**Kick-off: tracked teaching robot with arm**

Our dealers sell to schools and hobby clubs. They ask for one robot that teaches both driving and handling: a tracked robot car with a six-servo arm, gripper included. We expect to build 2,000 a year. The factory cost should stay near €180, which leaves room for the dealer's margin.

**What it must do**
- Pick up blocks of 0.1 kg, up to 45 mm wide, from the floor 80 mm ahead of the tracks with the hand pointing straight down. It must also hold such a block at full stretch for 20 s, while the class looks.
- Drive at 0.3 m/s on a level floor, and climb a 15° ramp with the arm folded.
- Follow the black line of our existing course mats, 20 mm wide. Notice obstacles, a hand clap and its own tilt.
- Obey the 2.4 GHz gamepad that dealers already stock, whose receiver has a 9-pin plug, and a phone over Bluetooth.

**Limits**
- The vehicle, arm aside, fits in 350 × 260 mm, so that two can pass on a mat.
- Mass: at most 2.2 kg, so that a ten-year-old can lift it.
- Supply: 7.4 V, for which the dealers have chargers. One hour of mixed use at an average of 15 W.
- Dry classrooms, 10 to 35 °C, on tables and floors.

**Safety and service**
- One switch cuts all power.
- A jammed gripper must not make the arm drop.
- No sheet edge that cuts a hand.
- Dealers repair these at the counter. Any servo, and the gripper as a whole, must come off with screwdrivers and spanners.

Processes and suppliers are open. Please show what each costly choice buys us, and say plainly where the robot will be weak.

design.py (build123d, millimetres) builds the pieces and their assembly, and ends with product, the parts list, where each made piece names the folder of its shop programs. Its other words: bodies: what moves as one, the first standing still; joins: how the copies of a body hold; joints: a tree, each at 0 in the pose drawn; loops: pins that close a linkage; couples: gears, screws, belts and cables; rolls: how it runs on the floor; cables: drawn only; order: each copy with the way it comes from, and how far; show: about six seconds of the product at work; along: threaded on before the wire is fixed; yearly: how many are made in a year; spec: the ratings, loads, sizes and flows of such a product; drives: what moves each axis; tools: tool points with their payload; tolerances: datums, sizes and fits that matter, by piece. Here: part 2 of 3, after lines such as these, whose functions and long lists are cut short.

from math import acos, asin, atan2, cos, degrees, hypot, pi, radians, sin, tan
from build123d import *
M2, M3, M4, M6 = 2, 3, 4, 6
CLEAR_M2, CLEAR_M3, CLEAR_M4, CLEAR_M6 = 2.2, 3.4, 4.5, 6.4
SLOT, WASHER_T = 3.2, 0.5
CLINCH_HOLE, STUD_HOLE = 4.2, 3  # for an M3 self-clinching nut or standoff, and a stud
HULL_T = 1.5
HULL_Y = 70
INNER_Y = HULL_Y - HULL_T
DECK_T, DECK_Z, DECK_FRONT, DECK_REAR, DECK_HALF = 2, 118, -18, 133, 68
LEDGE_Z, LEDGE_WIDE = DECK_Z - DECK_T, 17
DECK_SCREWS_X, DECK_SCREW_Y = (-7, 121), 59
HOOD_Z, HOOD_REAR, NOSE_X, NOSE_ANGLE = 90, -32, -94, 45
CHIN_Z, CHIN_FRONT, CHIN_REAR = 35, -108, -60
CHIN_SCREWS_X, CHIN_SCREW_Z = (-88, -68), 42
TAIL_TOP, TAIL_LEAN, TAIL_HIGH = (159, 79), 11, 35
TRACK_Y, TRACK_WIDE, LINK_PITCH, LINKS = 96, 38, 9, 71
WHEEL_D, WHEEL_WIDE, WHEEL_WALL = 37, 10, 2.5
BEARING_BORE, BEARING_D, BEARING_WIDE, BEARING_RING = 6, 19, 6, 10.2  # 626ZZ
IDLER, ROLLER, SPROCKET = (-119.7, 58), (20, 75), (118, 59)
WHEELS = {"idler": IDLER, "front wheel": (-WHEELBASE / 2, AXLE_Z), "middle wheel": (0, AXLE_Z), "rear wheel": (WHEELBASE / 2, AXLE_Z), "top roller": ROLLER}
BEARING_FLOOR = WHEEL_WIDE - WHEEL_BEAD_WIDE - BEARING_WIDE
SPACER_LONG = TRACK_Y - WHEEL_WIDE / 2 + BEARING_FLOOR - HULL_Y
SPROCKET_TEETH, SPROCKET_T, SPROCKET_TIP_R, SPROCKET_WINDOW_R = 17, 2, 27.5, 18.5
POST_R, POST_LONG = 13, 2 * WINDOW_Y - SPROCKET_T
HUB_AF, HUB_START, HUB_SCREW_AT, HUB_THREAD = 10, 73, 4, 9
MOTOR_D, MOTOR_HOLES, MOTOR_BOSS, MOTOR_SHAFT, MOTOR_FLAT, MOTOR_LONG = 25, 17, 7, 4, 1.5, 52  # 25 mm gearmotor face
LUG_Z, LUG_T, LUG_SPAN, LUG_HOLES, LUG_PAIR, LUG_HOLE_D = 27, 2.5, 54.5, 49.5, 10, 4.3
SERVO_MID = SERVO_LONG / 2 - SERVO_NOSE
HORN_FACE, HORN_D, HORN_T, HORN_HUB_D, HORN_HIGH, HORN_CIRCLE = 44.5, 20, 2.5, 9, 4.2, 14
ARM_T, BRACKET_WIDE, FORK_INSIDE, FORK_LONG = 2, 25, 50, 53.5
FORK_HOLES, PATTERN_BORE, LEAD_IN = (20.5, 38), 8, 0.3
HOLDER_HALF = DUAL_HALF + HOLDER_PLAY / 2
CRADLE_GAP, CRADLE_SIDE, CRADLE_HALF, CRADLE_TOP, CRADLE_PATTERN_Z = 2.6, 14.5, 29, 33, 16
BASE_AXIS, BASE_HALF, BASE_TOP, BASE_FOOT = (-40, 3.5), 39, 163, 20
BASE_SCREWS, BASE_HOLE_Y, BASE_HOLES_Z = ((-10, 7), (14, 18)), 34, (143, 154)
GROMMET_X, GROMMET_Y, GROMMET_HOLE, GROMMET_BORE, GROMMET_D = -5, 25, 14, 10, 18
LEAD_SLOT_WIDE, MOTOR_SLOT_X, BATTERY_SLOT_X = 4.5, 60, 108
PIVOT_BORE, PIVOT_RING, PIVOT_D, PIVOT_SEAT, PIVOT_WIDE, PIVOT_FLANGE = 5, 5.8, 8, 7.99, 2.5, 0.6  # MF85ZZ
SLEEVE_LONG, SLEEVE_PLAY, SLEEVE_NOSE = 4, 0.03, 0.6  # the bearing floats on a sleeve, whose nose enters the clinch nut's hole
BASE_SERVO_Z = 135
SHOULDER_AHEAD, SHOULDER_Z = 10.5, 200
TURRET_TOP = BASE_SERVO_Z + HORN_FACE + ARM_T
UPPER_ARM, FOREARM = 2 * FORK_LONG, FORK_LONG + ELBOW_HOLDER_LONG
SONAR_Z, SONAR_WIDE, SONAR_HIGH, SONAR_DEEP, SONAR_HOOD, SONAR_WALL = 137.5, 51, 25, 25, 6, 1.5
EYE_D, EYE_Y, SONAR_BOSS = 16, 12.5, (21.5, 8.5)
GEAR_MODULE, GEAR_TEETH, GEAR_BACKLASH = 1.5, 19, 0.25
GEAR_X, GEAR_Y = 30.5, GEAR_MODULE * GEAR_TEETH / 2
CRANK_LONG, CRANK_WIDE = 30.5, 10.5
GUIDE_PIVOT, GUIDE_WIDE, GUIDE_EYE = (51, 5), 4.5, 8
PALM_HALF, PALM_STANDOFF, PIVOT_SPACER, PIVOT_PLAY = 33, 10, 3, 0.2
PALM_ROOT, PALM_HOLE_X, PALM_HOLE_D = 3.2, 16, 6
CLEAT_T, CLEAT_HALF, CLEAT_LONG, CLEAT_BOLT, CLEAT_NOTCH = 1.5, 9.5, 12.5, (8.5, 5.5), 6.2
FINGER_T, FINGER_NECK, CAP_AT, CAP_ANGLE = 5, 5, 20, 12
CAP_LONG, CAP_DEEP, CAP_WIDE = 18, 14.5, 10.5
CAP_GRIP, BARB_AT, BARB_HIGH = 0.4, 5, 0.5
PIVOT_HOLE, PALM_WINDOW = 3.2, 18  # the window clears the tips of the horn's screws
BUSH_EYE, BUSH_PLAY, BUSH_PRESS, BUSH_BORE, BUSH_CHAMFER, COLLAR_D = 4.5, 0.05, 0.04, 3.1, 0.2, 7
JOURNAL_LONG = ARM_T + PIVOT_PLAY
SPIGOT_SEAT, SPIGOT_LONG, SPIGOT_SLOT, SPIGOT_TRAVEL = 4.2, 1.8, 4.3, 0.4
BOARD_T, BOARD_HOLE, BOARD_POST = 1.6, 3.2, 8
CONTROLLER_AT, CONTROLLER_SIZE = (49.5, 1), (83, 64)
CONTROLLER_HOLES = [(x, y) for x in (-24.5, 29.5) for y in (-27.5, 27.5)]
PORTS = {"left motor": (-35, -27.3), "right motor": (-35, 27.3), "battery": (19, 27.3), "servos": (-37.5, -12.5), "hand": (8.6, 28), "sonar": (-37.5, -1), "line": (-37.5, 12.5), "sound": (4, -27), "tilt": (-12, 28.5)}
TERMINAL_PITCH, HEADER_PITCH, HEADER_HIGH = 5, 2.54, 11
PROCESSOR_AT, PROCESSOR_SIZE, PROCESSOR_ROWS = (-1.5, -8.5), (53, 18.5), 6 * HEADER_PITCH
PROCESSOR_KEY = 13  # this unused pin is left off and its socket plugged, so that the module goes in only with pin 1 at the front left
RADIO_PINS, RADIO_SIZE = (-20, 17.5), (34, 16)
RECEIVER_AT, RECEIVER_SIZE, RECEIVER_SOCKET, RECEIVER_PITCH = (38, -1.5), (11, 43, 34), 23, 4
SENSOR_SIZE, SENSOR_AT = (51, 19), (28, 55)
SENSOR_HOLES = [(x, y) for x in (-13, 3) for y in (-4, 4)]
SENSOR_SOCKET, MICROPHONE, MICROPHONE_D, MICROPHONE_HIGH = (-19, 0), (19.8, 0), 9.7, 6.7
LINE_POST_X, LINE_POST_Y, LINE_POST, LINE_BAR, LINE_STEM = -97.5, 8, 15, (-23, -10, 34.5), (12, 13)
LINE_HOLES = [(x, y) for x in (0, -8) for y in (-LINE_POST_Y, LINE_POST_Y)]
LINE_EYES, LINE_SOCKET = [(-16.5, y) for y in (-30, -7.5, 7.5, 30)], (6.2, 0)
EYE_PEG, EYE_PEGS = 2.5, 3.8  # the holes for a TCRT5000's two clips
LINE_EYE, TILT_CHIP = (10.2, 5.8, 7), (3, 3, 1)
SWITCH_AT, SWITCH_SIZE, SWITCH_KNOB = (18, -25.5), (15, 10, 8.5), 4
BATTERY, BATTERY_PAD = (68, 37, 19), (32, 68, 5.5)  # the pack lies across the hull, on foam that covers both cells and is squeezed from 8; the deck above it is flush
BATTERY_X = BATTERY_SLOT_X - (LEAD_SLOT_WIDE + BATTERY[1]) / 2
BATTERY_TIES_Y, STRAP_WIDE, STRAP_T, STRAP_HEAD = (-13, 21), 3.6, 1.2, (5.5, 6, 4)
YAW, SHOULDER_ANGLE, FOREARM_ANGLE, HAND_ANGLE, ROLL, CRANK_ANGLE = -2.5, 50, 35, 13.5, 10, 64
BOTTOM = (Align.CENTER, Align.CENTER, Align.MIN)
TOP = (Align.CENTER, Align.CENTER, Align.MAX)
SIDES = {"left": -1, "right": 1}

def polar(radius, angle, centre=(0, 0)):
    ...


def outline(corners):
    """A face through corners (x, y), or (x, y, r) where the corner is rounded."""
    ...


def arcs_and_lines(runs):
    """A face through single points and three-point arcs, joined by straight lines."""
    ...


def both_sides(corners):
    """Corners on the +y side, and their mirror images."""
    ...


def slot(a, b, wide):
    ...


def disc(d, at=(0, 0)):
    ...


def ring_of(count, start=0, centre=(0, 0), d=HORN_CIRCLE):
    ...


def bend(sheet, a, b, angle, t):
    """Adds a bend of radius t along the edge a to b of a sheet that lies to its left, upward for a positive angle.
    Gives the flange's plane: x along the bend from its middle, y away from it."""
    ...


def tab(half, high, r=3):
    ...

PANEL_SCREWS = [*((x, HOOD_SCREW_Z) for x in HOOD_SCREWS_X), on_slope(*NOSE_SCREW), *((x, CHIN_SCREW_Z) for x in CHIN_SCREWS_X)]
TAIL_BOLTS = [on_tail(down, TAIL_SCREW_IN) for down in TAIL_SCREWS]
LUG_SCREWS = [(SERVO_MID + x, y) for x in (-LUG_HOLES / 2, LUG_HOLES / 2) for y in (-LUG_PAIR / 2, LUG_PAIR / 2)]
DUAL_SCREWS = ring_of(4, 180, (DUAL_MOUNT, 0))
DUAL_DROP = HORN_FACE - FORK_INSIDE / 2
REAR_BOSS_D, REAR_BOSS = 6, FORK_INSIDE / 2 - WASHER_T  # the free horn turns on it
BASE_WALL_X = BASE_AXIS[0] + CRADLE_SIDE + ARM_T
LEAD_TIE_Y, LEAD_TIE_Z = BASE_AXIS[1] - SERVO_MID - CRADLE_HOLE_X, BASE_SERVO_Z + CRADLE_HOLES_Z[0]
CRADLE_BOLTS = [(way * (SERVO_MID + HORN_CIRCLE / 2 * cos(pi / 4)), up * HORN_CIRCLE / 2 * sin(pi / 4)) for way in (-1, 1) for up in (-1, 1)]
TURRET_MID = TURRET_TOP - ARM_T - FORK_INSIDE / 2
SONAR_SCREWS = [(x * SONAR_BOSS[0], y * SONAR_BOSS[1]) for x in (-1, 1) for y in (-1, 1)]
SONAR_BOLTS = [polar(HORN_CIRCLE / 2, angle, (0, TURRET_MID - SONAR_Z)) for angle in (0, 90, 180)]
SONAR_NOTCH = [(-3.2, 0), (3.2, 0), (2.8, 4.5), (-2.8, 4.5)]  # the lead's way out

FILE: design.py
SONAR_FRONT, EYE_FACE, EYE_HIGH, EYE_MESH = SONAR_DEEP - 3.5, 27, 12, 13
EYE_BACK = EYE_FACE - EYE_HIGH


def sonar_section(inset=0.0):
    x, y = SONAR_WIDE / 2 - inset, SONAR_HIGH / 2 - inset
    return outline([(x, -y, 5.5 - inset), (x, y, 3 - inset), (5, y), (0, y - 0.8), (-5, y), (-x, y, 3 - inset), (-x, -y, 5.5 - inset)])


def make_sonar_plate():
    x, y, top = SONAR_WIDE / 2, SONAR_HIGH / 2, TURRET_MID - SONAR_Z
    with BuildPart() as plate:
        with BuildSketch():
            add(outline([(x, -y, 5.5), (x, y, 3), (11, y, 1), (11, top + 11, 10.9), (-11, top + 11, 10.9), (-11, y, 1), (-x, y, 3), (-x, -y, 5.5)]))
            add([disc(PATTERN_BORE - 1, (0, top)), *(disc(CLEAR_M3, p) for p in SONAR_BOLTS), *(disc(2.5, p) for p in SONAR_SCREWS)], mode=Mode.SUBTRACT)
        extrude(amount=ARM_T)
    return plate.part


def make_sonar_housing():
    whole, wall, inside = SONAR_DEEP + SONAR_HOOD, SONAR_WALL, SONAR_FRONT - SONAR_WALL
    with BuildPart() as room:
        with BuildSketch():
            add(sonar_section(wall))
            with GridLocations(2 * SONAR_BOSS[0] + 5, 2 * SONAR_BOSS[1] + 5, 2, 2):
                RectangleRounded(9.6, 9.6, 2.2, mode=Mode.SUBTRACT)  # screw bosses in the corners
        extrude(amount=inside, taper=0.7)
    with BuildPart() as housing:
        extrude(sonar_section(), whole, taper=0.7)
        add(room.part, mode=Mode.SUBTRACT)
        extrude(Pos(0, -2, EYE_BACK) * Face.make_rect(1.2, 14), inside - EYE_BACK, taper=-0.7)  # the foam holds the module's board on this rib
        extrude(Pos(0, 0, whole) * sonar_section(wall + 0.2), SONAR_FRONT - whole, taper=2, mode=Mode.SUBTRACT)
        with BuildSketch(Plane.YZ):
            Polygon((-SONAR_HIGH, SONAR_DEEP - SONAR_HOOD / 2 - 0.5), (SONAR_HIGH, whole + SONAR_HOOD / 2 - 1), (SONAR_HIGH, whole + 10), (-SONAR_HIGH, whole + 10), align=None)
        extrude(amount=SONAR_WIDE, both=True, mode=Mode.SUBTRACT)
        with Locations((-EYE_Y, 0, SONAR_FRONT), (EYE_Y, 0, SONAR_FRONT)):
            Cone(EYE_D / 2 + 1.4, EYE_D / 2 + 1.3, 3, align=BOTTOM)
            Cone(EYE_D / 2 + 0.15, EYE_D / 2 + 0.25, 3, align=BOTTOM, mode=Mode.SUBTRACT)
            Cylinder(EYE_D / 2 + 0.15, 2 * wall, align=TOP, mode=Mode.SUBTRACT)
        with Locations(*SONAR_SCREWS):
            Cone(0.95, 0.8, inside - 2, align=BOTTOM, mode=Mode.SUBTRACT)
        with BuildSketch(Plane.XZ.offset(SONAR_HIGH / 2 - 3)):
            add(outline(SONAR_NOTCH))
        extrude(amount=4, mode=Mode.SUBTRACT)
    return housing.part


def make_sonar_module():
    back = EYE_BACK
    with BuildPart() as module:
        with BuildSketch(Plane.XY.offset(back)):
            Rectangle(35, 18)
            Rectangle(44, 9.6)
        extrude(amount=-BOARD_T)
        with Locations((-EYE_Y, 0, back), (EYE_Y, 0, back)):
            Cylinder(EYE_D / 2, EYE_HIGH, align=BOTTOM)
        with Locations((-EYE_Y, 0, EYE_FACE), (EYE_Y, 0, EYE_FACE)):
            Cylinder(EYE_MESH / 2, 1, align=TOP, mode=Mode.SUBTRACT)
        with Locations((0, -4, back - BOARD_T)):
            Box(10, 4.5, 6, align=TOP)
    return module.part


def make_sonar_foam():
    # As squeezed from 20 mm between the sonar plate and the module
    with BuildPart() as foam:
        Box(12, 14, EYE_BACK - BOARD_T + 0.3, align=BOTTOM)
    return foam.part


def make_sonar_mesh():
    with BuildPart() as mesh:
        with Locations((0, 0, EYE_FACE - 1)):
            Cylinder(EYE_MESH / 2, 0.6, align=BOTTOM)
    return mesh.part


# ---- Gripper: x toward the finger tips from the roll horn's face, z toward the cranks from the palm's middle plane
PALM_TOP = ARM_T / 2
GRIP_SERVO_Z = -PALM_TOP - PALM_STANDOFF - LUG_Z - LUG_T
CRANK_Z = GRIP_SERVO_Z + HORN_FACE
GRIP_LUGS = [(GEAR_X + y, x - GEAR_Y) for x, y in LUG_SCREWS]
FINGER_Z = CRANK_Z - FINGER_T / 2
CLEAT_BOLTS = both_sides([CLEAT_BOLT])


def make_palm():
    tab_x = GEAR_X + PALM_WINDOW / 2 + ARM_T
    with BuildPart() as palm:
        with BuildSketch():
            front = [(GUIDE_PIVOT[0] + 4.5, GUIDE_PIVOT[1] + 4.5, 4), (tab_x + 2.5, GUIDE_PIVOT[1] + 4.5, 3), (tab_x, 14, 3)]
            add(outline([*front, (tab_x, 26, 2.5), (31, 26, 2), (31, PALM_HALF - 0.5, 1), (23.5, PALM_HALF - 0.5, 1), (23.5, 26, 1), (20, 24.5, 4), (PALM_ROOT, CLEAT_HALF, 2),
                         (PALM_ROOT, -CLEAT_HALF, 2), (18, -21, 2), (18, -PALM_HALF, 2.5), (tab_x, -PALM_HALF, 2.5), *((x, -y, r) for x, y, r in reversed(front))]))
            add([disc(PALM_WINDOW, (GEAR_X, -GEAR_Y)), disc(PALM_HOLE_D, (PALM_HOLE_X, 0)), *(disc(PIVOT_HOLE, p) for p in CLEAT_BOLTS)], mode=Mode.SUBTRACT)
            add([disc(SPIGOT_SEAT, p) for p in GRIP_LUGS[:2]], mode=Mode.SUBTRACT)
            add([slot((x, y - SPIGOT_TRAVEL / 2), (x, y + SPIGOT_TRAVEL / 2), SPIGOT_SLOT) for x, y in GRIP_LUGS[2:]], mode=Mode.SUBTRACT)
            add([disc(STUD_HOLE, (GEAR_X, GEAR_Y)), *(disc(BUSH_EYE, p) for p in both_sides([GUIDE_PIVOT]))], mode=Mode.SUBTRACT)
        extrude(amount=PALM_TOP, both=True)
    return palm.part


def make_palm_cleat():
    """One of the two angles that hold the palm between them on the roll horn."""
    root, rise = 2 * CLEAT_T, PALM_TOP + 2 * CLEAT_T
    sheet = Plane.XY.offset(PALM_TOP)
    with BuildPart() as cleat:
        with BuildSketch(sheet):
            add(outline(both_sides([(CLEAT_LONG, CLEAT_HALF, 3), (root, CLEAT_HALF)])))
            add([disc(CLEAR_M3, p) for p in CLEAT_BOLTS], mode=Mode.SUBTRACT)
        extrude(amount=CLEAT_T)
        with BuildSketch(bend(sheet, (root, CLEAT_HALF), (root, -CLEAT_HALF), 90, CLEAT_T)):
            add(tab(CLEAT_HALF, HORN_D / 2 + 0.5 - rise, 6))
            add(disc(PIVOT_HOLE, (0, HORN_CIRCLE / 2 - rise)), mode=Mode.SUBTRACT)
        extrude(amount=CLEAT_T)
        Box(2 * root + CLEAT_T, CLEAT_NOTCH, rise, align=BOTTOM, mode=Mode.SUBTRACT)  # clears the horn's centre screw
    return cleat.part


def crank(first_gap, holes):
    """An arm along x, and a sector of involute teeth on its +y side."""
    pitch_r, step, rim = GEAR_Y, 360 / GEAR_TEETH, GEAR_Y - 0.9
    base, tip, root = pitch_r * cos(radians(20)), pitch_r + GEAR_MODULE, pitch_r - 1.25 * GEAR_MODULE
    involute = lambda r: degrees(tan(acos(base / r)) - acos(base / r))
    half = lambda r: step / 4 - degrees(GEAR_BACKLASH / 4 / pitch_r) + involute(pitch_r) - involute(r)
    flank = (base, (pitch_r + tip) / 2 - 0.4, tip)
    gaps = [first_gap + k * step for k in range(8)]
    arm, eye = CRANK_WIDE / 2, degrees(asin(CRANK_WIDE / 2 / rim))
    runs = [[polar(arm, angle, (CRANK_LONG, 0)) for angle in (-90, 0, 90)], [polar(rim, angle) for angle in (eye, 45, gaps[0] - step / 2 + half(base))]]
    for gap in gaps:
        runs.append([polar(root, gap + angle) for angle in (half(base) - step / 2, 0, step / 2 - half(base))])
        if gap != gaps[-1]:
            runs += [[polar(r, gap + step / 2 - half(r)) for r in flank], [polar(r, gap + step / 2 + half(r)) for r in reversed(flank)]]
    runs.append([polar(rim, angle) for angle in (gaps[-1] + step / 2 - half(base), 270, 360 - eye)])
    with BuildPart() as part:
        with BuildSketch():
            add(arcs_and_lines(runs))
            add([disc(BUSH_EYE, (CRANK_LONG, 0)), *holes], mode=Mode.SUBTRACT)
        extrude(amount=ARM_T)
    return part.part


def make_driven_crank():
    """Its reamed centre hole sits close on the screw in the servo's shaft."""
    return crank(70, [disc(BUSH_BORE), *(disc(CLEAR_M3, p) for p in ring_of(2))])


def make_free_crank():
    return crank(70 + 180 / GEAR_TEETH, [disc(BUSH_EYE), *(disc(2.5, p) for p in ring_of(2))])


def make_guide_link():
    with BuildPart() as link:
        with BuildSketch():
            with Locations((CRANK_LONG / 2, 0)):
                Rectangle(CRANK_LONG, GUIDE_WIDE)
            with Locations((0, 0), (CRANK_LONG, 0)):
                Circle(GUIDE_EYE / 2)
            fillet(vertices().filter_by(lambda v: abs(abs(v.Y) - GUIDE_WIDE / 2) < 0.01), 3)
            with Locations((0, 0), (CRANK_LONG, 0)):
                Circle(BUSH_EYE / 2, mode=Mode.SUBTRACT)
        extrude(amount=ARM_T)
    return link.part


def journal(z, way):
    """The outside (r, z) of a journal that stands out from the height z, upward or downward, from its root to its end."""
    r, end = (BUSH_EYE - BUSH_PLAY) / 2, z + way * JOURNAL_LONG
    return [(r, z), (r, end - way * BUSH_CHAMFER), (r - BUSH_CHAMFER, end)]


SEAT_R, COLLAR_R, SLEEVE_R, NOSE_R = (BUSH_EYE + BUSH_PRESS) / 2, COLLAR_D / 2, (PIVOT_BORE - SLEEVE_PLAY) / 2, (CLINCH_HOLE - 0.1) / 2
FINGER_BUSH = [*reversed(journal(0, -1)), (SEAT_R, LEAD_IN), (SEAT_R, FINGER_T - LEAD_IN), *journal(FINGER_T, 1)]
PALM_BUSH = [*reversed(journal(-ARM_T, -1)), (SEAT_R, LEAD_IN - ARM_T), (SEAT_R, 0), (COLLAR_R, 0), (COLLAR_R, PIVOT_SPACER), *journal(PIVOT_SPACER, 1)]
CRANK_BUSH = [(COLLAR_R, 0), (COLLAR_R, PIVOT_SPACER), *journal(PIVOT_SPACER, 1)]
PIVOT_SLEEVE = [(NOSE_R - BUSH_CHAMFER, -SLEEVE_NOSE), (NOSE_R, BUSH_CHAMFER - SLEEVE_NOSE), (NOSE_R, 0), (SLEEVE_R, 0), (SLEEVE_R, SLEEVE_LONG - BUSH_CHAMFER), (SLEEVE_R - BUSH_CHAMFER, SLEEVE_LONG)]
SPIGOT_R = (SPIGOT_SEAT - BUSH_PLAY) / 2
SPIGOT = [(COLLAR_R, PALM_STANDOFF), (SPIGOT_R, PALM_STANDOFF), (SPIGOT_R, PALM_STANDOFF + SPIGOT_LONG - LEAD_IN), (SPIGOT_R - LEAD_IN / 2, PALM_STANDOFF + SPIGOT_LONG)]
LUG_SPACER = [*((r, PALM_STANDOFF - z) for r, z in reversed(SPIGOT)), *SPIGOT]


def bush(outside):
    with BuildPart() as part:
        with BuildSketch(Plane.XZ):
            add(outline([(BUSH_BORE / 2, outside[0][1]), *outside, (BUSH_BORE / 2, outside[-1][1])]))
        revolve(axis=Axis.Z)
    return part.part


def make_finger_bush():
    return bush(FINGER_BUSH)


def make_palm_bush():
    return bush(PALM_BUSH)


def make_crank_bush():
    return bush(CRANK_BUSH)


def make_pivot_sleeve():
    return bush(PIVOT_SLEEVE)


def make_lug_spacer():
    return bush(LUG_SPACER)


FINGER_HEEL = (GEAR_X - GUIDE_PIVOT[0], GEAR_Y - GUIDE_PIVOT[1])


def make_finger():
    """The finger on the +y side, about its guide pivot."""
    neck, lean = FINGER_NECK / 2, degrees(atan2(FINGER_HEEL[1], FINGER_HEEL[0]))
    tip = lambda along, across: polar(across, 90 - CAP_ANGLE, polar(along, -CAP_ANGLE, (CAP_AT, 0)))
    with BuildPart() as finger:
        with BuildSketch():
            add(outline([(*tip(CAP_DEEP, -neck), 1), (*tip(CAP_DEEP, neck), 1), (*tip(-1, neck), 8), (*polar(4.8, lean - 90, (2.5, -1.2)), 12),
                         (*polar(6.8, lean - 45, FINGER_HEEL), 4.7), (*polar(6.8, lean + 45, FINGER_HEEL), 4.7), (-1, -4.9, 6), (8, -neck + 0.2, 10), (*tip(-1, -neck), 4)]))
            add([outline([tip(BARB_AT, neck * way - way), tip(BARB_AT, (neck + BARB_HIGH) * way), tip(BARB_AT + 3, neck * way), tip(BARB_AT + 3, neck * way - way)]) for way in (-1, 1)])
            add([disc(BUSH_EYE), disc(BUSH_EYE, FINGER_HEEL)], mode=Mode.SUBTRACT)
        extrude(amount=FINGER_T / 2, both=True)
    return finger.part


def make_finger_cap():
    r = CAP_WIDE / 2
    with BuildPart() as cap:
        with BuildSketch(Plane.XZ):
            add(outline([(0, 0), (r - 0.9, 0), (r + 0.2, 6, 30), (r - 0.7, CAP_LONG, 4), (0, CAP_LONG)]))
        revolve(axis=Axis.Z)
        Box(FINGER_NECK - CAP_GRIP, FINGER_T - CAP_GRIP, CAP_DEEP, align=BOTTOM, mode=Mode.SUBTRACT)
    return cap.part


# ---- Circuit boards: the underside lies at z = 0
def bare_board(face, holes, pegs=()):
    with BuildPart() as board:
        with BuildSketch():
            add(face)
            add([*(disc(BOARD_HOLE, p) for p in holes), *pegs], mode=Mode.SUBTRACT)
        extrude(amount=BOARD_T)
    return board.part


def rounded(size, r):
    return outline(both_sides([(size[0] / 2, size[1] / 2, r), (-size[0] / 2, size[1] / 2, r)]))


def make_controller_board():
    return bare_board(rounded(CONTROLLER_SIZE, 2), CONTROLLER_HOLES)


def make_sensor_board():
    return bare_board(rounded(SENSOR_SIZE, 2), SENSOR_HOLES)


def make_line_board():
    front, back, half = LINE_BAR
    pegs = [disc(EYE_PEG, (x, y + way * EYE_PEGS / 2)) for x, y in LINE_EYES for way in (-1, 1)]
    return bare_board(outline(both_sides([(*LINE_STEM, 2), (back, LINE_STEM[1], 1.5), (back, half, 1.5), (front, half, 1.5)])), LINE_HOLES, pegs)


# ---- Bought electrical parts; those on a board stand on z = 0
TERMINAL_DEEP, TERMINAL_MOUTH, TERMINAL_HIGH = 7.6, 3.3, 10
PROCESSOR_PINS = {first + k: (way * HEADER_PITCH * (k - 9.5), -way * PROCESSOR_ROWS / 2) for first, way in ((1, 1), (21, -1)) for k in range(20) if first + k != PROCESSOR_KEY}
MODULE_TOP = HEADER_HIGH + BOARD_T
RADIO_MID = RADIO_SIZE[0] / 2 - 1.8
RECEIVER_TONGUE, RECEIVER_GRIP, RECEIVER_FLUTES, RECEIVER_BAND = (6, 38, 10), 0.05, (7, 16, 25), 3.5


def make_screw_terminal():
    """Two poles; the wires enter from -y."""
    half, poles = TERMINAL_DEEP / 2, (-TERMINAL_PITCH / 2, TERMINAL_PITCH / 2)
    with BuildPart() as terminal:
        with BuildSketch(Plane.YZ):
            Polygon((-half, 0), (half, 0), (half, 6), (half - 1, TERMINAL_HIGH), (1.5 - half, TERMINAL_HIGH), (-half, 6.5), align=None)
        extrude(amount=TERMINAL_PITCH, both=True)
        with Locations(*((x, 0.2, TERMINAL_HIGH) for x in poles)):
            Cylinder(1.7, 1.2, align=TOP, mode=Mode.SUBTRACT)
            Box(3.2, 0.6, 1.9, align=TOP, mode=Mode.SUBTRACT)
        with Locations(*((x, -half, TERMINAL_MOUTH) for x in poles)):
            Box(3, 9, 3.2, mode=Mode.SUBTRACT)
    return terminal.part


def make_processor_module():
    """The module on its two socket strips. It has no USB socket, and is loaded through the programmer's header on the controller."""
    with BuildPart() as module:
        with GridLocations(0, PROCESSOR_ROWS, 1, 2):
            Box(20 * HEADER_PITCH, HEADER_PITCH, HEADER_HIGH, align=BOTTOM)
        extrude(Pos(0, 0, HEADER_HIGH) * rounded(PROCESSOR_SIZE, 1), BOARD_T)
        with Locations((-2, 0, MODULE_TOP)):
            Box(10, 10, 1.4, align=BOTTOM)
        with Locations((12, 3, MODULE_TOP), (12, -3, MODULE_TOP)):
            Box(3, 2.6, 1.1, align=BOTTOM)
    return module.part


def make_processor_metal():
    """The module's pin ends, its two crystals and its reset button."""
    with BuildPart() as metal:
        with Locations(*((*p, MODULE_TOP) for p in PROCESSOR_PINS.values())):
            Cone(0.85, 0.3, 1.3, align=BOTTOM)
        for x, size in ((-12, (3.2, 5, 1.2)), (7, (3, 4, 1.8))):
            with Locations((x, 0, MODULE_TOP)):
                Box(*size, align=BOTTOM)
        with Locations((21, 0, MODULE_TOP)):
            Box(4.5, 4.5, 1.5, align=BOTTOM)
            Cylinder(1.2, 2.5, align=BOTTOM)
    return metal.part


def make_radio_module():
    """The carrier on its six-pin socket."""
    with BuildPart() as module:
        Box(HEADER_PITCH, 6 * HEADER_PITCH, HEADER_HIGH, align=BOTTOM)
        extrude(Pos(RADIO_MID, 0, HEADER_HIGH) * rounded(RADIO_SIZE, 1), BOARD_T)
    return module.part


def make_radio_card():
    with BuildPart() as card:
        with Locations((RADIO_MID + 4, 0, MODULE_TOP)):
            Box(15, 14, 0.9, align=BOTTOM)
        with Locations((RADIO_MID + 4, 0, MODULE_TOP)):
            Box(5, 5, 1.9, align=BOTTOM)
        with Locations((RADIO_MID + 9, -4.5, MODULE_TOP)):
            Box(3.2, 2.5, 1.7, align=BOTTOM)
    return card.part


def make_gamepad_socket():
    with BuildPart() as socket:
        extrude(rounded((RECEIVER_SIZE[0] - 1, RECEIVER_SIZE[1] - 1), 2), RECEIVER_SOCKET)
        with Locations((0, 0, RECEIVER_SOCKET)):
            Box(*RECEIVER_TONGUE, align=TOP, mode=Mode.SUBTRACT)
    return socket.part


def make_gamepad_receiver():
    with BuildPart() as receiver:
        extrude(rounded(RECEIVER_SIZE, 2), RECEIVER_SIZE[2])
        fillet(receiver.edges().group_by(Axis.Z)[-1], 1)
        Box(RECEIVER_TONGUE[0] + RECEIVER_GRIP, *RECEIVER_TONGUE[1:], align=TOP)
        with Locations(*(Plane((-RECEIVER_SIZE[0] / 2, 0, z), z_dir=(1, 0, 0)) for z in (8, 17))):
            Cylinder(1.3, 2, mode=Mode.SUBTRACT)
        with Locations((1.8, -7, RECEIVER_SIZE[2]), (1.8, 7, RECEIVER_SIZE[2])):
            Cylinder(1, 1.2, mode=Mode.SUBTRACT)  # its two lamps
        with Locations(*((0, way * (RECEIVER_SIZE[1] / 2 + 1.4), z) for way in (-1, 1) for z in RECEIVER_FLUTES)):
            Cylinder(2, RECEIVER_SIZE[0], rotation=(0, 90, 0), mode=Mode.SUBTRACT)  # finger grips in its edges
        with Locations(*((way * RECEIVER_SIZE[0] / 2, 0, RECEIVER_BAND) for way in (-1, 1))):
            Box(0.8, RECEIVER_SIZE[1], 0.8, mode=Mode.SUBTRACT)
        with BuildSketch(Plane.YZ.offset(-1.5)):  # the seam between its two shells
            Rectangle(RECEIVER_SIZE[1] + 2, RECEIVER_SIZE[2] + 1, align=BOTTOM[1:])
            with Locations((0, -1)):
                RectangleRounded(RECEIVER_SIZE[1] - 0.8, RECEIVER_SIZE[2] + 0.6, 0.6, align=BOTTOM[1:], mode=Mode.SUBTRACT)
        extrude(amount=0.4, mode=Mode.SUBTRACT)
    return receiver.part

def make_microphone():
    with BuildPart() as capsule:
        Cylinder(MICROPHONE_D / 2, MICROPHONE_HIGH, align=BOTTOM)
        fillet(capsule.edges().sort_by(Axis.Z)[-1], 0.4)
        with Locations((0, 0, MICROPHONE_HIGH)):
            Cylinder(MICROPHONE_D / 2 - 0.6, 0.3, align=TOP, mode=Mode.SUBTRACT)
    return capsule.part


def make_tilt_sensor():
    with BuildPart() as chip:
        Box(*TILT_CHIP, align=BOTTOM)
    return chip.part


def make_line_eye():
    """Its back lies on the board, and its two clips reach through."""
    with BuildPart() as eye:
        Box(*LINE_EYE, align=BOTTOM)
        with Locations((0, -EYE_PEGS / 2, 0), (0, EYE_PEGS / 2, 0)):
            Cylinder(EYE_PEG / 2 - 0.3, BOARD_T + 0.8, align=TOP)
        with Locations((-2.75, 0, LINE_EYE[2]), (2.75, 0, LINE_EYE[2])):
            Cylinder(1.7, 0.6, align=TOP, mode=Mode.SUBTRACT)
    return eye.part


def make_power_switch():
    with BuildPart() as switch:
        Box(*SWITCH_SIZE, align=BOTTOM)
        with Locations((-3, 0, SWITCH_SIZE[2])):
            Box(SWITCH_KNOB, SWITCH_KNOB, SWITCH_KNOB, align=BOTTOM)
    return switch.part


def make_battery():
    """Two 18650 cells and their protection board in shrink film; its top lies at z = 0."""
    with BuildPart() as pack:
        with BuildSketch(Plane.YZ):
            with Locations((0, -BATTERY[2] / 2)):
                RectangleRounded(*BATTERY[1:], 9)
        extrude(amount=BATTERY[0] / 2, both=True)
    return pack.part


def make_battery_pad():
    with BuildPart() as pad:
        Box(*BATTERY_PAD, align=TOP)
    return pad.part


def make_battery_tie():
    """Over the deck, whose top lies at z = 0, down through two slots and round the pack."""
    half, low = BATTERY[1] / 2, -DECK_T - BATTERY_PAD[2] - BATTERY[2]
    with BuildPart() as tie:
        with BuildSketch(Plane.XZ):
            add(outline([(half + STRAP_T, STRAP_T, STRAP_T), (-half - STRAP_T, STRAP_T, STRAP_T), (-half - STRAP_T, low - STRAP_T, 9 + STRAP_T), (half + STRAP_T, low - STRAP_T, 9 + STRAP_T)]))
            add(outline([(half, 0), (-half, 0), (-half, low, 9), (half, low, 9)]), mode=Mode.SUBTRACT)
        extrude(amount=STRAP_WIDE / 2, both=True)
        with BuildSketch():
            with Locations((5, 0)):
                RectangleRounded(*STRAP_HEAD[:2], 1)
        extrude(amount=STRAP_HEAD[2])
    return tie.part


# ---- What guards and holds the leads
TIE_AT, TIE_WIRE_R = 8 - MOTOR_LONG, MOTOR_D / 2 + 0.5
CHARGE_PLUG = (9.8, 5.7, 7.5)  # JST XH, 3 poles
POWER_PLUG, POWER_POLES, POWER_IN = (10.2, 5.2, 10), 5, 5  # XT30
LEAD_AT = (BASE_WALL_X + 1.5, -BASE_HALF - 0.7)  # the arm's lead, flat on the base bracket's left edge
FEED_AT = (BASE_WALL_X + ARM_T / 2, BASE_HALF + 0.7)  # the hand's feed, on its right edge


def make_grommet():
    with BuildPart() as grommet:
        with BuildSketch(Plane.XZ):
            bore, hole, r = GROMMET_BORE / 2, GROMMET_HOLE / 2 + 0.1, GROMMET_D / 2
            half = [(bore, DECK_T / 2 + 2, 1), (r, DECK_T / 2 + 2, 1.5), (r, DECK_T / 2), (hole, DECK_T / 2)]
            add(outline(both_sides(half)))
        revolve(axis=Axis.Z)
    return grommet.part


def make_slot_sleeve():
    """Flattened between the slot's sides, where it grips a pair of wires."""
    with BuildPart() as sleeve:
        with BuildSketch():
            add(slot((0, -1.2), (0, 1.2), LEAD_SLOT_WIDE + 0.3))
            add(slot((0, -1.2), (0, 1.2), 2.1), mode=Mode.SUBTRACT)
        extrude(amount=4, both=True)
    return sleeve.part


def make_cable_tie():
    """Round the motor's can and its two wires, which lie at -x."""
    can = MOTOR_D / 2 - 0.3

    def loop(out):
        return arcs_and_lines([[polar(can + out, angle) for angle in (-150, 0, 150)], [(-TIE_WIRE_R - 0.8 - out, 1.6)], [(-TIE_WIRE_R - 0.8 - out, -1.6)]])

    with BuildPart() as tie:
        with BuildSketch():
            add(loop(1))
            with Locations((can + 2, 0)):
                Rectangle(3.5, 4.5)
            add(loop(0), mode=Mode.SUBTRACT)
        extrude(amount=1.25, both=True)
    return tie.part


def edge_tie(front, hole_y, at):
    """Through the base bracket's wall and what lies on it, and round a lead on its edge; in the hull's x and y."""
    rear, side = BASE_WALL_X + ARM_T, 1 if hole_y > 0 else -1
    inner, outer = hole_y + 1.1 * side, at[1] + 0.65 * side

    def loop(out):
        return outline([(front - out, inner - out * side), (front - out, outer - 4 * side), (at[0] - 2 - out, outer + out * side), (at[0] + 2 + out, outer + out * side), (rear + out, outer - 4 * side), (rear + out, inner - out * side)])

    with BuildPart() as tie:
        with BuildSketch():
            add(loop(1))
            with Locations((rear + 2, inner + side)):
                Rectangle(3.5, 4.5)
            add(loop(0), mode=Mode.SUBTRACT)
        extrude(amount=1.25, both=True)
    return tie.part


def make_lead_tie():
    return edge_tie(BASE_WALL_X - ARM_T, LEAD_TIE_Y, LEAD_AT)


def make_feed_tie():
    return edge_tie(BASE_WALL_X, BASE_HOLE_Y, FEED_AT)


def power_section(inset):
    """Two corners are cut off as the key."""
    x, y = POWER_PLUG[0] / 2 - inset, POWER_PLUG[1] / 2 - inset
    return outline(both_sides([(x, y - 1.2), (x - 1.2, y), (-x, y)]))


def power_half(way):
    """Adds a half of the battery's connector, with the cups for its two wires, on one side of z = 0."""
    extrude(power_section(0), way * POWER_PLUG[2])
    for x in (-POWER_POLES / 2, POWER_POLES / 2):
        extrude(Pos(0, 0, way * POWER_PLUG[2]) * disc(2.4, (x, 0)), -way * 3, mode=Mode.SUBTRACT)


def make_battery_socket():
    with BuildPart() as socket:
        power_half(1)
        extrude(power_section(0.7), -POWER_IN)
    return socket.part


def make_battery_plug():
    with BuildPart() as plug:
        power_half(-1)
        extrude(power_section(0.7), -POWER_IN, mode=Mode.SUBTRACT)
    return plug.part


def make_charge_plug():
    with BuildPart() as plug:
        Box(*CHARGE_PLUG, align=TOP)
        with GridLocations(2.5, 0, 3, 1):
            Box(1.6, 2.4, 4, align=TOP, mode=Mode.SUBTRACT)
    return plug.part


# ---- Where every copy stands, on which body, and the step that puts it there
places, bodies, joins, order = {}, {"hull": []}, [], []
steps = [order]
FLIP = Rot(180, 0, 0)


def point(frame, *p):
    return [round(v, 3) for v in (frame * Pos(*p)).position]


def way(frame, *d):
    return [round(v, 5) for v in (frame * Pos(*d)).position - frame.position]


def place(piece, spots, body):
    known = places.setdefault(piece, [])
    names = [f"{piece}-{len(known) + k + 1}" for k in range(len(spots))]
    known += spots
    bodies.setdefault(body, []).extend(names)
    return names


def step(names, frame=None, d=(0, 0, 1), travel=60):
    steps[-1].append({"put": names, "from": way(frame, *d), "travel": travel} if frame else {"put": names})


def put(piece, spots, body, d=(0, 0, 1), travel=60):
    """Places copies of a piece, and puts them in from the direction d of their own coordinates."""
    spots = spots if isinstance(spots, list) else [spots]
    names = place(piece, spots, body)
    step(names, spots[0] if steps[-1] else None, d, travel)
    return names if len(names) > 1 else names[0]


def screws(d, long, frame, points, z, body, kind="Screw"):
    """Screws whose heads bear at the height z of a frame, and point down."""
    return put(f"{kind} M{d}x{long}", [frame * Pos(*p, z) for p in points], body, travel=long + 8)


def nuts(d, frame, points, z, body):
    """Lock nuts that bear on the underside at z."""
    return put(f"Lock nut M{d}", [frame * Pos(*p, z) * FLIP for p in points], body, travel=12)


def plain_nuts(frame, points, z, body):
    """For the cradles' bolts, where the servo leaves no room for a lock nut: the bolt stands out by three threads, and takes thread lock."""
    return put("Nut M3, thread lock", [frame * Pos(*p, z) * FLIP for p in points], body, travel=12)


def clinch(sheet, spots, body):
    """Self-clinching nuts, pressed into a sheet after it is anodised."""
    names = place("Clinch nut M3", spots, body)
    step(names, spots[0], travel=8)
    joins.extend([name, sheet, "press"] for name in names)


def bring(piece, spots, body, frame, *moves):
    """Places copies that go in by several straight moves, given in a frame from their place outward."""
    names = place(piece, spots, body)
    steps[-1].append({"put": names, "path": [way(frame, *move) for move in moves]})
    return names


def tie(piece, spots, *held):
    """Cable ties that are threaded round what they hold."""
    names = place(piece, spots, "hull")
    steps[-1].append({"put": names, "in_place": "tied"})
    joins.extend([name, other, "tie"] for name in names for other in held)


def begin():
    steps.append([])


def finish(name, frame=None, d=(0, 0, 1), travel=80):
    """Closes a group that was built aside, and puts it in."""
    group = steps.pop()
    steps[-1].append({"group": name, "steps": group})
    step([f"@{name}"], frame if len(steps[-1]) > 1 else None, d, travel)


def flipped(points):
    return [(x, -y) for x, y in points]


ORIGIN, ELEVATION = Location(), Plane.XZ.location
joints, drives, loops, couples = [], [], [], []


def hinge(name, on, moves, frame, span=None):
    joints.append({"name": name, "type": "hinge", "on": on, "moves": moves, "at": point(frame, 0, 0, 0), "axis": way(frame, 0, 0, 1), **({"range": span} if span else {})})


def outward(side, at, y):
    """A frame on the hull's side: z points away from the hull, x rearward."""
    return Plane((at[0], y * side, at[1]), x_dir=(1, 0, 0), z_dir=(0, side, 0)).location


# The hull, from two sides that are built aside
chin = put("Chin plate", Pos(0, 0, CHIN_Z), "hull")
for side in SIDES.values():
    clinch(chin, [outward(side, (x, CHIN_SCREW_Z), INNER_Y - HULL_T) * FLIP for x in CHIN_SCREWS_X], "hull")
LINE = Pos(LINE_POST_X, 0, CHIN_Z - LINE_POST) * FLIP
put("Line sensor post", [LINE * Pos(*p, -LINE_POST) for p in LINE_HOLES[:2]], "hull")
screws(M3, 8, LINE * FLIP, LINE_HOLES[:2], LINE_POST + HULL_T, "hull")
begin()
line_board = put("Line sensor board", LINE * Pos(0, 0, BOARD_T) * FLIP, "hull")
joins += [[name, line_board, "solder"] for name in put("Line sensor eye", [LINE * Pos(*p, BOARD_T) for p in LINE_EYES], "hull", travel=15)]
finish("line sensor board", LINE, travel=60)
screws(M3, 8, LINE, LINE_HOLES[:2], BOARD_T, "hull")
motors, plates, tyres = {}, {}, {}
for hand, side in SIDES.items():
    begin()
    plate = put(f"{hand.title()} side plate", Pos(0, HULL_Y * side, 0) * ELEVATION, "hull")
    clinch(plate, [Pos(x, DECK_SCREW_Y * side, LEDGE_Z - HULL_T) * FLIP for x in DECK_SCREWS_X], "hull")
    axle, sprocket = outward(side, SPROCKET, 0), f"{hand} sprocket"
    motors[hand] = axle * Pos(0, 0, INNER_Y)
    pair = place("Gearmotor", [motors[hand]], "hull") + place("Gearmotor shaft", [motors[hand]], sprocket)
    step(pair, axle, (0, 0, -1))
    screws(M3, 6, axle, ring_of(2, d=MOTOR_HOLES), HULL_Y, "hull")
    joins.append([put("Cable tie", motors[hand] * Pos(0, 0, TIE_AT), "hull", (0, 0, -1), 20), pair[0], "tie"])
    hinge(f"{hand} track", "hull", sprocket, outward(-1, SPROCKET, -TRACK_Y * side))
    drives.append({"joint": f"{hand} track", "by": pair, "rated": 0.3, "peak": 0.9, "speed": 900})
    begin()
    inner, outer = TRACK_Y - POST_LONG / 2, TRACK_Y + POST_LONG / 2
    posts = ring_of(3, d=2 * POST_R)
    plates[hand] = [put("Outer sprocket", axle * Pos(0, 0, outer), sprocket)]
    put("Sprocket post", [axle * Pos(*p, inner) for p in posts], sprocket, (0, 0, -1))
    screws(M3, 6, axle, posts, outer + SPROCKET_T, sprocket)
    plates[hand].append(put("Inner sprocket", axle * Pos(0, 0, inner - SPROCKET_T), sprocket, (0, 0, -1)))
    screws(M3, 6, axle * FLIP, posts, SPROCKET_T - inner, sprocket)
    put("Sprocket hub", axle * Pos(0, 0, HUB_START) * Rot(0, 0, -90), sprocket, (0, 0, -1))
    screws(M4, 8, axle, [(0, 0)], outer + SPROCKET_T, sprocket)
    finish(f"{hand} sprocket", axle)
    put("Set screw", axle * Pos(MOTOR_FLAT + 4, 0, HUB_START + HUB_SCREW_AT) * Rot(0, 90, 0), sprocket, travel=20)
    finish(f"{hand} side", ORIGIN, (0, side, 0), 100)
    put("Screw M3x6", [outward(side, (x, CHIN_SCREW_Z), HULL_Y) for x in CHIN_SCREWS_X], "hull")
begin()
nose = put("Nose panel", Pos(0, 0, HOOD_Z), "hull")
for side in SIDES.values():
    clinch(nose, [outward(side, p, INNER_Y - HULL_T) * FLIP for p in PANEL_SCREWS[:3]], "hull")
finish("nose", ORIGIN, travel=60)
put("Rear panel", Plane((TAIL_TOP[0], 0, TAIL_TOP[1]), x_dir=(sin(radians(TAIL_LEAN)), 0, -cos(radians(TAIL_LEAN))), z_dir=(-cos(radians(TAIL_LEAN)), 0, -sin(radians(TAIL_LEAN)))).location, "hull", (0, 0, -1))
for side in SIDES.values():
    put("Screw M3x6", [outward(side, p, HULL_Y) for p in PANEL_SCREWS[:3]], "hull")
    put("Screw M3x8", [outward(side, p, HULL_Y) for p in TAIL_BOLTS], "hull")
    put("Lock nut M3", [outward(side, p, INNER_Y - HULL_T) * FLIP for p in TAIL_BOLTS], "hull", travel=12)

# The wheels, each on its own axle screw; the idler's is pushed forward in its slot until the track is taut.
# The nuts are drawn to 1.6 N m (1.3 kN, 27 MPa on the glass-filled spacer's nose); an idler needs 0.8 kN at the motor's stall.
for hand, side in SIDES.items():
    for name, centre in WHEELS.items():
        axle, wheel = outward(side, centre, HULL_Y), f"{hand} {name}"
        begin()
        seat = axle * Pos(0, 0, SPACER_LONG)
        tyres[wheel] = put("Road wheel", seat * Pos(0, 0, WHEEL_WIDE - BEARING_FLOOR) * FLIP, wheel)
        rings = place("Wheel bearing outer ring", [seat], wheel) + place("Wheel bearing inner ring", [seat], "hull")
        step(rings, axle)
        joins.append([rings[0], tyres[wheel], "press"])
        put("Axle screw", seat * Pos(0, 0, BEARING_WIDE), "hull")
        put("Axle spacer", axle, "hull", (0, 0, -1))
        finish(wheel, axle)
        bring("Lock nut M6", [axle * Pos(0, 0, -HULL_T) * FLIP], "hull", ORIGIN, (0, -22 * side, 0), (0, 0, -90))
        hinge(wheel, "hull", wheel, outward(-1, centre, -TRACK_Y * side))

# The tracks are laid round the wheels and pinned shut; the sprockets drive them, and they the wheels
for hand, side in SIDES.items():
    track = place("Track", [Pos(0, TRACK_Y * side, 0)], "hull")
    order.append({"put": track, "in_place": "wound"})
    couples += [{"follows": f"{hand} {name}", "drive": f"{hand} track", "between": [tyres[f"{hand} {name}"], plates[hand][k % 2]], "belt": track[0]} for k, name in enumerate(WHEELS)]

# The arm's frames; on the pitch joints z points to the left
BASE_SERVO = Pos(*BASE_AXIS, BASE_SERVO_Z) * Rot(0, 0, -90)
TURRET = Pos(*BASE_AXIS, 0) * Rot(0, 0, YAW)
SHOULDER = TURRET * Pos(-SHOULDER_AHEAD, 0, SHOULDER_Z) * ELEVATION
UPPER = SHOULDER * Rot(0, 0, SHOULDER_ANGLE)
ELBOW_BEND, WRIST_BEND = 180 - FOREARM_ANGLE - SHOULDER_ANGLE, FOREARM_ANGLE - HAND_ANGLE
ELBOW = UPPER * Pos(UPPER_ARM, 0, 0) * Rot(0, 0, ELBOW_BEND)
WRIST = ELBOW * Pos(FOREARM, 0, 0) * Rot(0, 0, WRIST_BEND)
WRIST_SERVO = WRIST * Pos(0, 0, -DUAL_DROP) * Rot(0, 0, 90)
ROLL_SERVO = WRIST_SERVO * Pos(0, -CRADLE_SIDE - 2 * ARM_T - CRADLE_GAP, CRADLE_PATTERN_Z) * Rot(90, 0, 0)
ROLL_HORN = ROLL_SERVO * Pos(0, 0, HORN_FACE) * Rot(0, 0, ROLL)
PALM = ROLL_HORN * Plane((0, 0, 0), x_dir=(0, 0, 1), z_dir=(0, 1, 0)).location
GRIP_SERVO = PALM * Pos(GEAR_X, -GEAR_Y, GRIP_SERVO_Z) * Rot(0, 0, 90)
SENSOR_FORK = TURRET * Pos(0, 0, TURRET_MID) * Rot(0, 0, 180)
SONAR = TURRET * Plane((-FORK_LONG - ARM_T, 0, SONAR_Z), x_dir=(0, -1, 0), z_dir=(-1, 0, 0)).location
LOWER_FORK, UPPER_FORK, WRIST_FORK = UPPER, UPPER * Pos(UPPER_ARM, 0, 0) * Rot(0, 0, 180), ELBOW * Pos(FOREARM, 0, 0) * Rot(0, 0, 180)
HORN_HOLES, LEG = ring_of(4), FORK_INSIDE / 2 + ARM_T
SERVO_RATED, SERVO_STALL = 0.6, 1.7  # N m at 7.4 V; rated is estimated at a third of stall
# The payload is carried folded, with the forearm 60 degrees up and the hand level: 0.5 N m at the elbow, 0.2 at the shoulder.
# Stretched level they hold 0.75 and 1.3 N m, for 30 s at most; the controller then takes 1 s or more for 90 degrees of the shoulder, which keeps the tracks on the floor.
CARRY = {"shoulder": 0, "elbow": FOREARM_ANGLE - 60, "wrist pitch": 60 - WRIST_BEND}
SERVO_TRAVEL, WRIST_MIDDLE, ROLL_MIDDLE = 240, -5, 90
BASE_RANGE = (-93, 93)  # at 95 degrees the sensor's fork meets the base bracket
SHOULDER_RANGE = (-25, 197)  # beyond -25 degrees the elbow meets the boards and their leads, at 200 the upper arm the sensor's fork


def travel(middle):
    return [middle - SERVO_TRAVEL / 2, middle + SERVO_TRAVEL / 2]


def servo(kind, frame, body, horn, joint, moves, span, d, speed):
    """A servo with its horn, whose face is the frame horn; gives the driven joint too."""
    begin()
    pair = place(kind, [frame], body) + place(f"{kind} output", [horn * Pos(0, 0, -HORN_FACE)], moves)
    step(pair)
    put("Driven horn", horn, moves, travel=20)
    if kind == "Dual-shaft servo":
        put("Free horn", horn * Pos(0, 0, -FORK_INSIDE) * FLIP, moves, travel=20)
    finish(f"{joint} servo", frame, d)
    hinge(joint, body, moves, horn, span)
    drives.append({"joint": joint, "by": pair, "rated": SERVO_RATED, "peak": SERVO_STALL, "speed": speed})
    return pair[0]


def lug_bolts(frame, body, wall=-1):
    """The two beside the cradle's wall go in first, while the spanner has room."""
    for pair in (LUG_SCREWS[::2], LUG_SCREWS[1::2])[::-wall]:
        screws(M4, 12, frame, pair, LUG_Z + LUG_T, body)
        for p, out in zip(pair, (-25, 25)):
            bring("Lock nut M4", [frame * Pos(*p, LUG_Z - ARM_T) * FLIP], body, frame, (0, 0, -9), (out, 0, 0))


def holder_screws(frame, points, body):
    screws(M2, 6, frame, points, HOLDER_HALF + ARM_T, body)
    screws(M2, 6, frame * FLIP, flipped(points), HOLDER_HALF + ARM_T, body)


def web_bolts(fork, body):
    web = fork * Pos(FORK_LONG, 0, 0) * Rot(0, -90, 0)
    screws(M3, 10, web, HORN_HOLES, ARM_T, body)
    put("Lock nut M3", [web * Rot(0, 0, 90 * k) * Pos(0, HORN_CIRCLE / 2, -ARM_T) * FLIP for k in range(4)], body, travel=12)
    return web


def horn_screws(fork, body):
    screws(M3, 6, fork, [(0, 0)], LEG - ARM_T, body)
    screws(M3, 5, fork, HORN_HOLES, LEG, body)


def free_horn_screws(fork, body, case):
    screws(M3, 5, fork * FLIP, HORN_HOLES, LEG, body)
    put("Washer M3", fork * FLIP * Pos(0, 0, REAR_BOSS), case, travel=15)
    screws(M3, 6, fork * FLIP, [(0, 0)], REAR_BOSS + WASHER_T, case)


def fork_with_bearing(fork, body, cradle):
    """A U-bracket with the flanged bearing, which is pressed into its free leg on an anvil."""
    face = fork * FLIP * Pos(0, 0, LEG)
    name = put("U-bracket", fork, body)
    rings = place("Pivot bearing outer ring", [face], body) + place("Pivot bearing inner ring", [face * Pos(0, 0, PIVOT_FLANGE - PIVOT_WIDE)], cradle)
    step(rings, face, travel=15)
    joins.append([rings[0], name, "press"])


def pivot(servo_frame, name, body):
    """The sleeve goes through the fork's bearing on its screw, and is drawn tight on the cradle's floor."""
    floor = servo_frame * Pos(0, 0, -CRADLE_GAP - ARM_T) * FLIP
    begin()
    screws(M3, 8, floor, [(0, 0)], SLEEVE_LONG, body)
    put("Pivot sleeve", floor, body, (0, 0, -1), 15)
    finish(f"{name} pivot", floor, travel=20)


# The upper deck, with the arm built on it from the base out
begin()
DECK = Pos(0, 0, DECK_Z)
deck = put("Upper deck", Pos(0, 0, LEDGE_Z), "hull")
# The controller's standoffs are pressed in flush from below, and its screws end 5.6 up inside them: nothing stands out toward the battery
joins += [[name, deck, "press"] for name in put("Clinch standoff M3x10", [Pos(*CONTROLLER_AT, LEDGE_Z) * Pos(*p, 0) for p in CONTROLLER_HOLES], "hull", (0, 0, -1), 15)]
joins += [[name, deck, "press"] for name in put("Grommet", [Pos(GROMMET_X, GROMMET_Y * side, DECK_Z - DECK_T / 2) for side in (-1, 1)], "hull", travel=15)]
SLEEVES = {"motor": (MOTOR_SLOT_X, -34), "battery": (MOTOR_SLOT_X, 36)}
put("Slot sleeve", [Pos(*p, DECK_Z - DECK_T / 2) for p in SLEEVES.values()], "hull", travel=15)  # wedged in their slots, on their leads
begin()
clinch(put("Base bracket", DECK, "hull"), [DECK * Pos(*p, ARM_T) for p in both_sides(list(BASE_SCREWS))], "hull")
finish("base bracket", DECK, travel=30)
screws(M3, 6, DECK * FLIP, [(x, y * side) for x, y in BASE_SCREWS for side in (-1, 1)], DECK_T, "hull")
cradle = BASE_SERVO * Pos(SERVO_MID, 0, 0) * Rot(0, 0, 180)
begin()
clinch(put("Servo cradle", cradle, "hull"), [BASE_SERVO * Pos(0, 0, -CRADLE_GAP)], "hull")
finish("base cradle", cradle, (0, 1, 0), 60)
wall = cradle * Pos(0, 0, CRADLE_PATTERN_Z) * Rot(90, 0, 0)
screws(M3, 8, wall, CRADLE_BOLTS, CRADLE_SIDE + 2 * ARM_T, "hull")
plain_nuts(wall, CRADLE_BOLTS, CRADLE_SIDE, "hull")
joins.append([put("Battery pad", Pos(BATTERY_X, 0, LEDGE_Z), "hull", (0, 0, -1)), deck, "glue"])
PACK = Pos(BATTERY_X, 0, LEDGE_Z - BATTERY_PAD[2]) * Rot(0, 0, 90)
pack = put("Battery", PACK, "hull", (0, 0, -1))
tie("Battery tie", [DECK * Pos(BATTERY_X, y, 0) for y in BATTERY_TIES_Y], pack, deck)
CONTROLLER = DECK * Pos(*CONTROLLER_AT, BOARD_POST + BOARD_T)
SOUND, TILT = (DECK * Pos(SENSOR_AT[0], SENSOR_AT[1] * side, BOARD_POST + BOARD_T) for side in (-1, 1))
TERMINALS = {name: CONTROLLER * Pos(*PORTS[name], 0) * Rot(0, 0, 0 if PORTS[name][1] < 0 else 180) for name in ("left motor", "right motor", "battery")}


def mount(board, top, *soldered):
    """A board, with what is soldered to it; top is the frame of its upper face."""
    begin()
    name = put(board, top * Pos(0, 0, -BOARD_T), "hull")
    for spot, *unit in soldered:
        names = [place(piece, [spot], "hull")[0] for piece in unit]
        step(names, top, travel=25)
        joins.extend([piece, under, "solder"] for piece, under in zip(names, [name, *names]))  # a module's socket strip is soldered, and the module pulls out of it
    finish(board.lower(), top, travel=40)


mount("Controller board", CONTROLLER, *((spot, "Screw terminal") for spot in TERMINALS.values()),
      (CONTROLLER * Pos(*PROCESSOR_AT, 0), "Processor module", "Processor module pins"), (CONTROLLER * Pos(*RADIO_PINS, 0), "Bluetooth module", "Bluetooth module card"),
      (CONTROLLER * Pos(*RECEIVER_AT, 0), "Gamepad socket"), (CONTROLLER * Pos(*SWITCH_AT, 0), "Power switch"))
screws(M3, 6, CONTROLLER, CONTROLLER_HOLES, 0, "hull")
for board, top, holes, *soldered in (("Sound sensor board", SOUND, SENSOR_HOLES[::2], (SOUND * Pos(*MICROPHONE, 0), "Microphone")), ("Tilt sensor board", TILT, SENSOR_HOLES[1::2], (TILT * Pos(*MICROPHONE, 0), "Tilt sensor"))):
    put("Board post", [top * Pos(*p, -BOARD_T - BOARD_POST) for p in holes], "hull")
    mount(board, top, *soldered)
    screws(M3, 20, top, holes, 0, "hull")
    nuts(M3, top, holes, -BOARD_T - BOARD_POST - DECK_T, "hull")
joins.append([put("Gamepad receiver", CONTROLLER * Pos(*RECEIVER_AT, RECEIVER_SOCKET), "hull", travel=30), "Gamepad socket-1", "press"])  # a plug that parts by hand
cases = {"base": servo("Lug servo", BASE_SERVO, "hull", SENSOR_FORK * Pos(0, 0, FORK_INSIDE / 2), "base", "turret", [end - YAW for end in BASE_RANGE], (0, 0, 1), 375)}
lug_bolts(BASE_SERVO, "hull", wall=1)
begin()
backing = put("Sonar plate", SONAR * Pos(0, 0, -ARM_T), "turret")
joins += [[name, backing, "glue"] for name in put("Sonar foam", [SONAR * Pos(EYE_Y * side, 0, 0) for side in (-1, 1)], "turret")]
begin()
put("Sonar housing", SONAR, "turret")
step(place("Sonar module", [SONAR], "turret") + place("Sonar module mesh", [SONAR * Pos(EYE_Y * side, 0, 0) for side in (-1, 1)], "turret"), SONAR, (0, 0, -1))
finish("sonar", SONAR)
put("Tapping screw", [SONAR * FLIP * Pos(*p, ARM_T) for p in SONAR_SCREWS], "turret")
begin()
fork_with_bearing(SENSOR_FORK, "turret", "hull")
finish("sensor fork", SENSOR_FORK, (-1, 0, 0), 60)
screws(M3, 10, SONAR, SONAR_BOLTS, 0, "turret")
nuts(M3, SONAR, SONAR_BOLTS, -2 * ARM_T, "turret")
finish("sensor bracket", SENSOR_FORK, (1, 0, 0))
pivot(BASE_SERVO, "base", "hull")
screws(M3, 6, SENSOR_FORK, [(0, 0)], LEG - ARM_T, "turret")
put("Shoulder holder", TURRET * Pos(0, 0, TURRET_TOP), "turret")
screws(M3, 8, SENSOR_FORK, HORN_HOLES, LEG + ARM_T, "turret")
cases["shoulder"] = servo("Dual-shaft servo", SHOULDER, "turret", LOWER_FORK * Pos(0, 0, FORK_INSIDE / 2), "shoulder", "upper arm", [end - SHOULDER_ANGLE for end in SHOULDER_RANGE], (0, 1, 0), 260)
holder_screws(SHOULDER, DUAL_SCREWS[:3], "turret")
begin()
lower_fork = put("U-bracket", LOWER_FORK, "upper arm")
put("U-bracket", UPPER_FORK, "upper arm", (-1, 0, 0))
joins.append([put("Web sleeve", web_bolts(LOWER_FORK, "upper arm") * Pos(0, 0, -4), "upper arm", travel=15), lower_fork, "press"])  # drawn as squeezed in the two webs
finish("upper arm", UPPER, (1, 0, 0))
horn_screws(LOWER_FORK, "upper arm")
free_horn_screws(LOWER_FORK, "upper arm", "turret")
begin()
fork_with_bearing(WRIST_FORK, "forearm", "wrist")
put("Elbow holder", ELBOW, "forearm", (-1, 0, 0))
web_bolts(WRIST_FORK, "forearm")
cases["elbow"] = servo("Dual-shaft servo", ELBOW, "forearm", UPPER_FORK * Pos(0, 0, FORK_INSIDE / 2), "elbow", "upper arm", None, (-1, 0, 0), 260)
joints[-1].update({"on": "upper arm", "moves": "forearm", "range": travel(-ELBOW_BEND)})
holder_screws(ELBOW, DUAL_SCREWS[1:], "forearm")
finish("forearm", UPPER, (1, 0, 0))
horn_screws(UPPER_FORK, "upper arm")
free_horn_screws(UPPER_FORK, "upper arm", "forearm")
begin()
clinch(put("Servo cradle", WRIST_SERVO * Pos(SERVO_MID, 0, 0), "wrist"), [WRIST_SERVO * Pos(0, 0, -CRADLE_GAP)], "wrist")
put("Servo cradle", ROLL_SERVO * Pos(SERVO_MID, 0, 0), "wrist")
screws(M3, 8, ROLL_SERVO * Pos(SERVO_MID, 0, 0), CRADLE_BOLTS, -CRADLE_GAP, "wrist")
plain_nuts(ROLL_SERVO * Pos(SERVO_MID, 0, 0), CRADLE_BOLTS, -CRADLE_GAP - 2 * ARM_T, "wrist")
cases["wrist pitch"] = servo("Lug servo", WRIST_SERVO, "wrist", WRIST_FORK * Pos(0, 0, FORK_INSIDE / 2), "wrist pitch", "forearm", None, (0, 0, 1), 375)
joints[-1].update({"on": "forearm", "moves": "wrist", "range": travel(WRIST_MIDDLE - WRIST_BEND)})
lug_bolts(WRIST_SERVO, "wrist")
cases["wrist roll"] = servo("Lug servo", ROLL_SERVO, "wrist", ROLL_HORN, "wrist roll", "palm", travel(ROLL_MIDDLE - ROLL), (0, 0, 1), 375)
lug_bolts(ROLL_SERVO, "wrist")
screws(M3, 6, ROLL_HORN, [(0, 0)], 0, "palm")

# The gripper is built on the wrist, on the bench: each finger is a parallelogram of a crank and a pair of guide links.
# The cleats' horn screws go in while the palm is bare; the finished gripper slides out of the cleats when their two cross bolts are undone.
put("Palm cleat", PALM, "palm", (1, 0, 0), 20)
screws(M3, 5, ROLL_HORN, HORN_HOLES[1:2], CLEAT_T, "palm")
begin()
palm = put("Palm plate", PALM, "palm")
joins.append([put("Clinch stud M3x15", PALM * Pos(GEAR_X, GEAR_Y, -PALM_TOP), "palm", (0, 0, -1), 20), palm, "press"])
joins += [[name, palm, "press"] for name in put("Palm bush", [PALM * Pos(*p, PALM_TOP) for p in both_sides([GUIDE_PIVOT])], "palm", travel=15)]
finish("palm", PALM, (1, 0, 0), 60)
screws(M3, 10, PALM, CLEAT_BOLTS, PALM_TOP + CLEAT_T, "palm", "Black screw")
put("Palm cleat", PALM * FLIP, "palm", travel=20)
nuts(M3, PALM, CLEAT_BOLTS, -PALM_TOP - CLEAT_T, "palm")
screws(M3, 5, ROLL_HORN, HORN_HOLES[3:], CLEAT_T, "palm")
CRANKS = {side: PALM * Pos(GEAR_X, GEAR_Y * side, CRANK_Z) * Rot(0, 0, CRANK_ANGLE * side) for side in (-1, 1)}
PIVOT_HEAD, PIVOT_NUT = CRANK_Z + JOURNAL_LONG, -PALM_TOP - JOURNAL_LONG
screws(M3, 20, PALM, GRIP_LUGS, PALM_TOP, "palm", "Black screw")
put("Lug spacer", [PALM * Pos(*p, -PALM_TOP - PALM_STANDOFF) for p in GRIP_LUGS], "palm", (0, 0, -1))
begin()
pair = place("Lug servo", [GRIP_SERVO], "palm") + place("Lug servo output", [CRANKS[-1] * Pos(0, 0, -HORN_FACE)], "driven crank")
step(pair)
finish("gripper servo", PALM, (0, 0, -1))
cases["gripper"] = pair[0]
put("Washer M3", [PALM * Pos(*p, GRIP_SERVO_Z + LUG_Z) * FLIP for p in GRIP_LUGS], "palm", travel=12)
nuts(M3, PALM, GRIP_LUGS, GRIP_SERVO_Z + LUG_Z - WASHER_T, "palm")
put("Driven horn", CRANKS[-1], "driven crank", travel=20)
driven = put("Driven crank", CRANKS[-1], "driven crank")
screws(M3, 8, CRANKS[-1], [(0, 0)], ARM_T, "driven crank")
screws(M3, 5, CRANKS[-1], ring_of(2), ARM_T, "driven crank")
put("Crank bush", CRANKS[1] * Pos(0, 0, -PIVOT_SPACER), "palm", travel=20)
free = put("Free crank", CRANKS[1] * Pos(0, 0, ARM_T) * FLIP, "free crank", (0, 0, -1))
put("Lock nut M3", CRANKS[1] * Pos(0, 0, JOURNAL_LONG), "palm", travel=12)
CLOSED, OPEN = 2.5, 78  # the caps touch at 5 degrees; the rest takes up the play and squeezes them
hinge("gripper", "palm", "driven crank", CRANKS[-1], [CRANK_ANGLE - OPEN, CRANK_ANGLE - CLOSED])
drives.append({"joint": "gripper", "by": pair, "rated": SERVO_RATED, "peak": SERVO_STALL, "speed": 375})
hinge("free crank", "palm", "free crank", CRANKS[1])
couples.append({"follows": "free crank", "drive": "gripper", "ratio": -1, "between": [free, driven]})
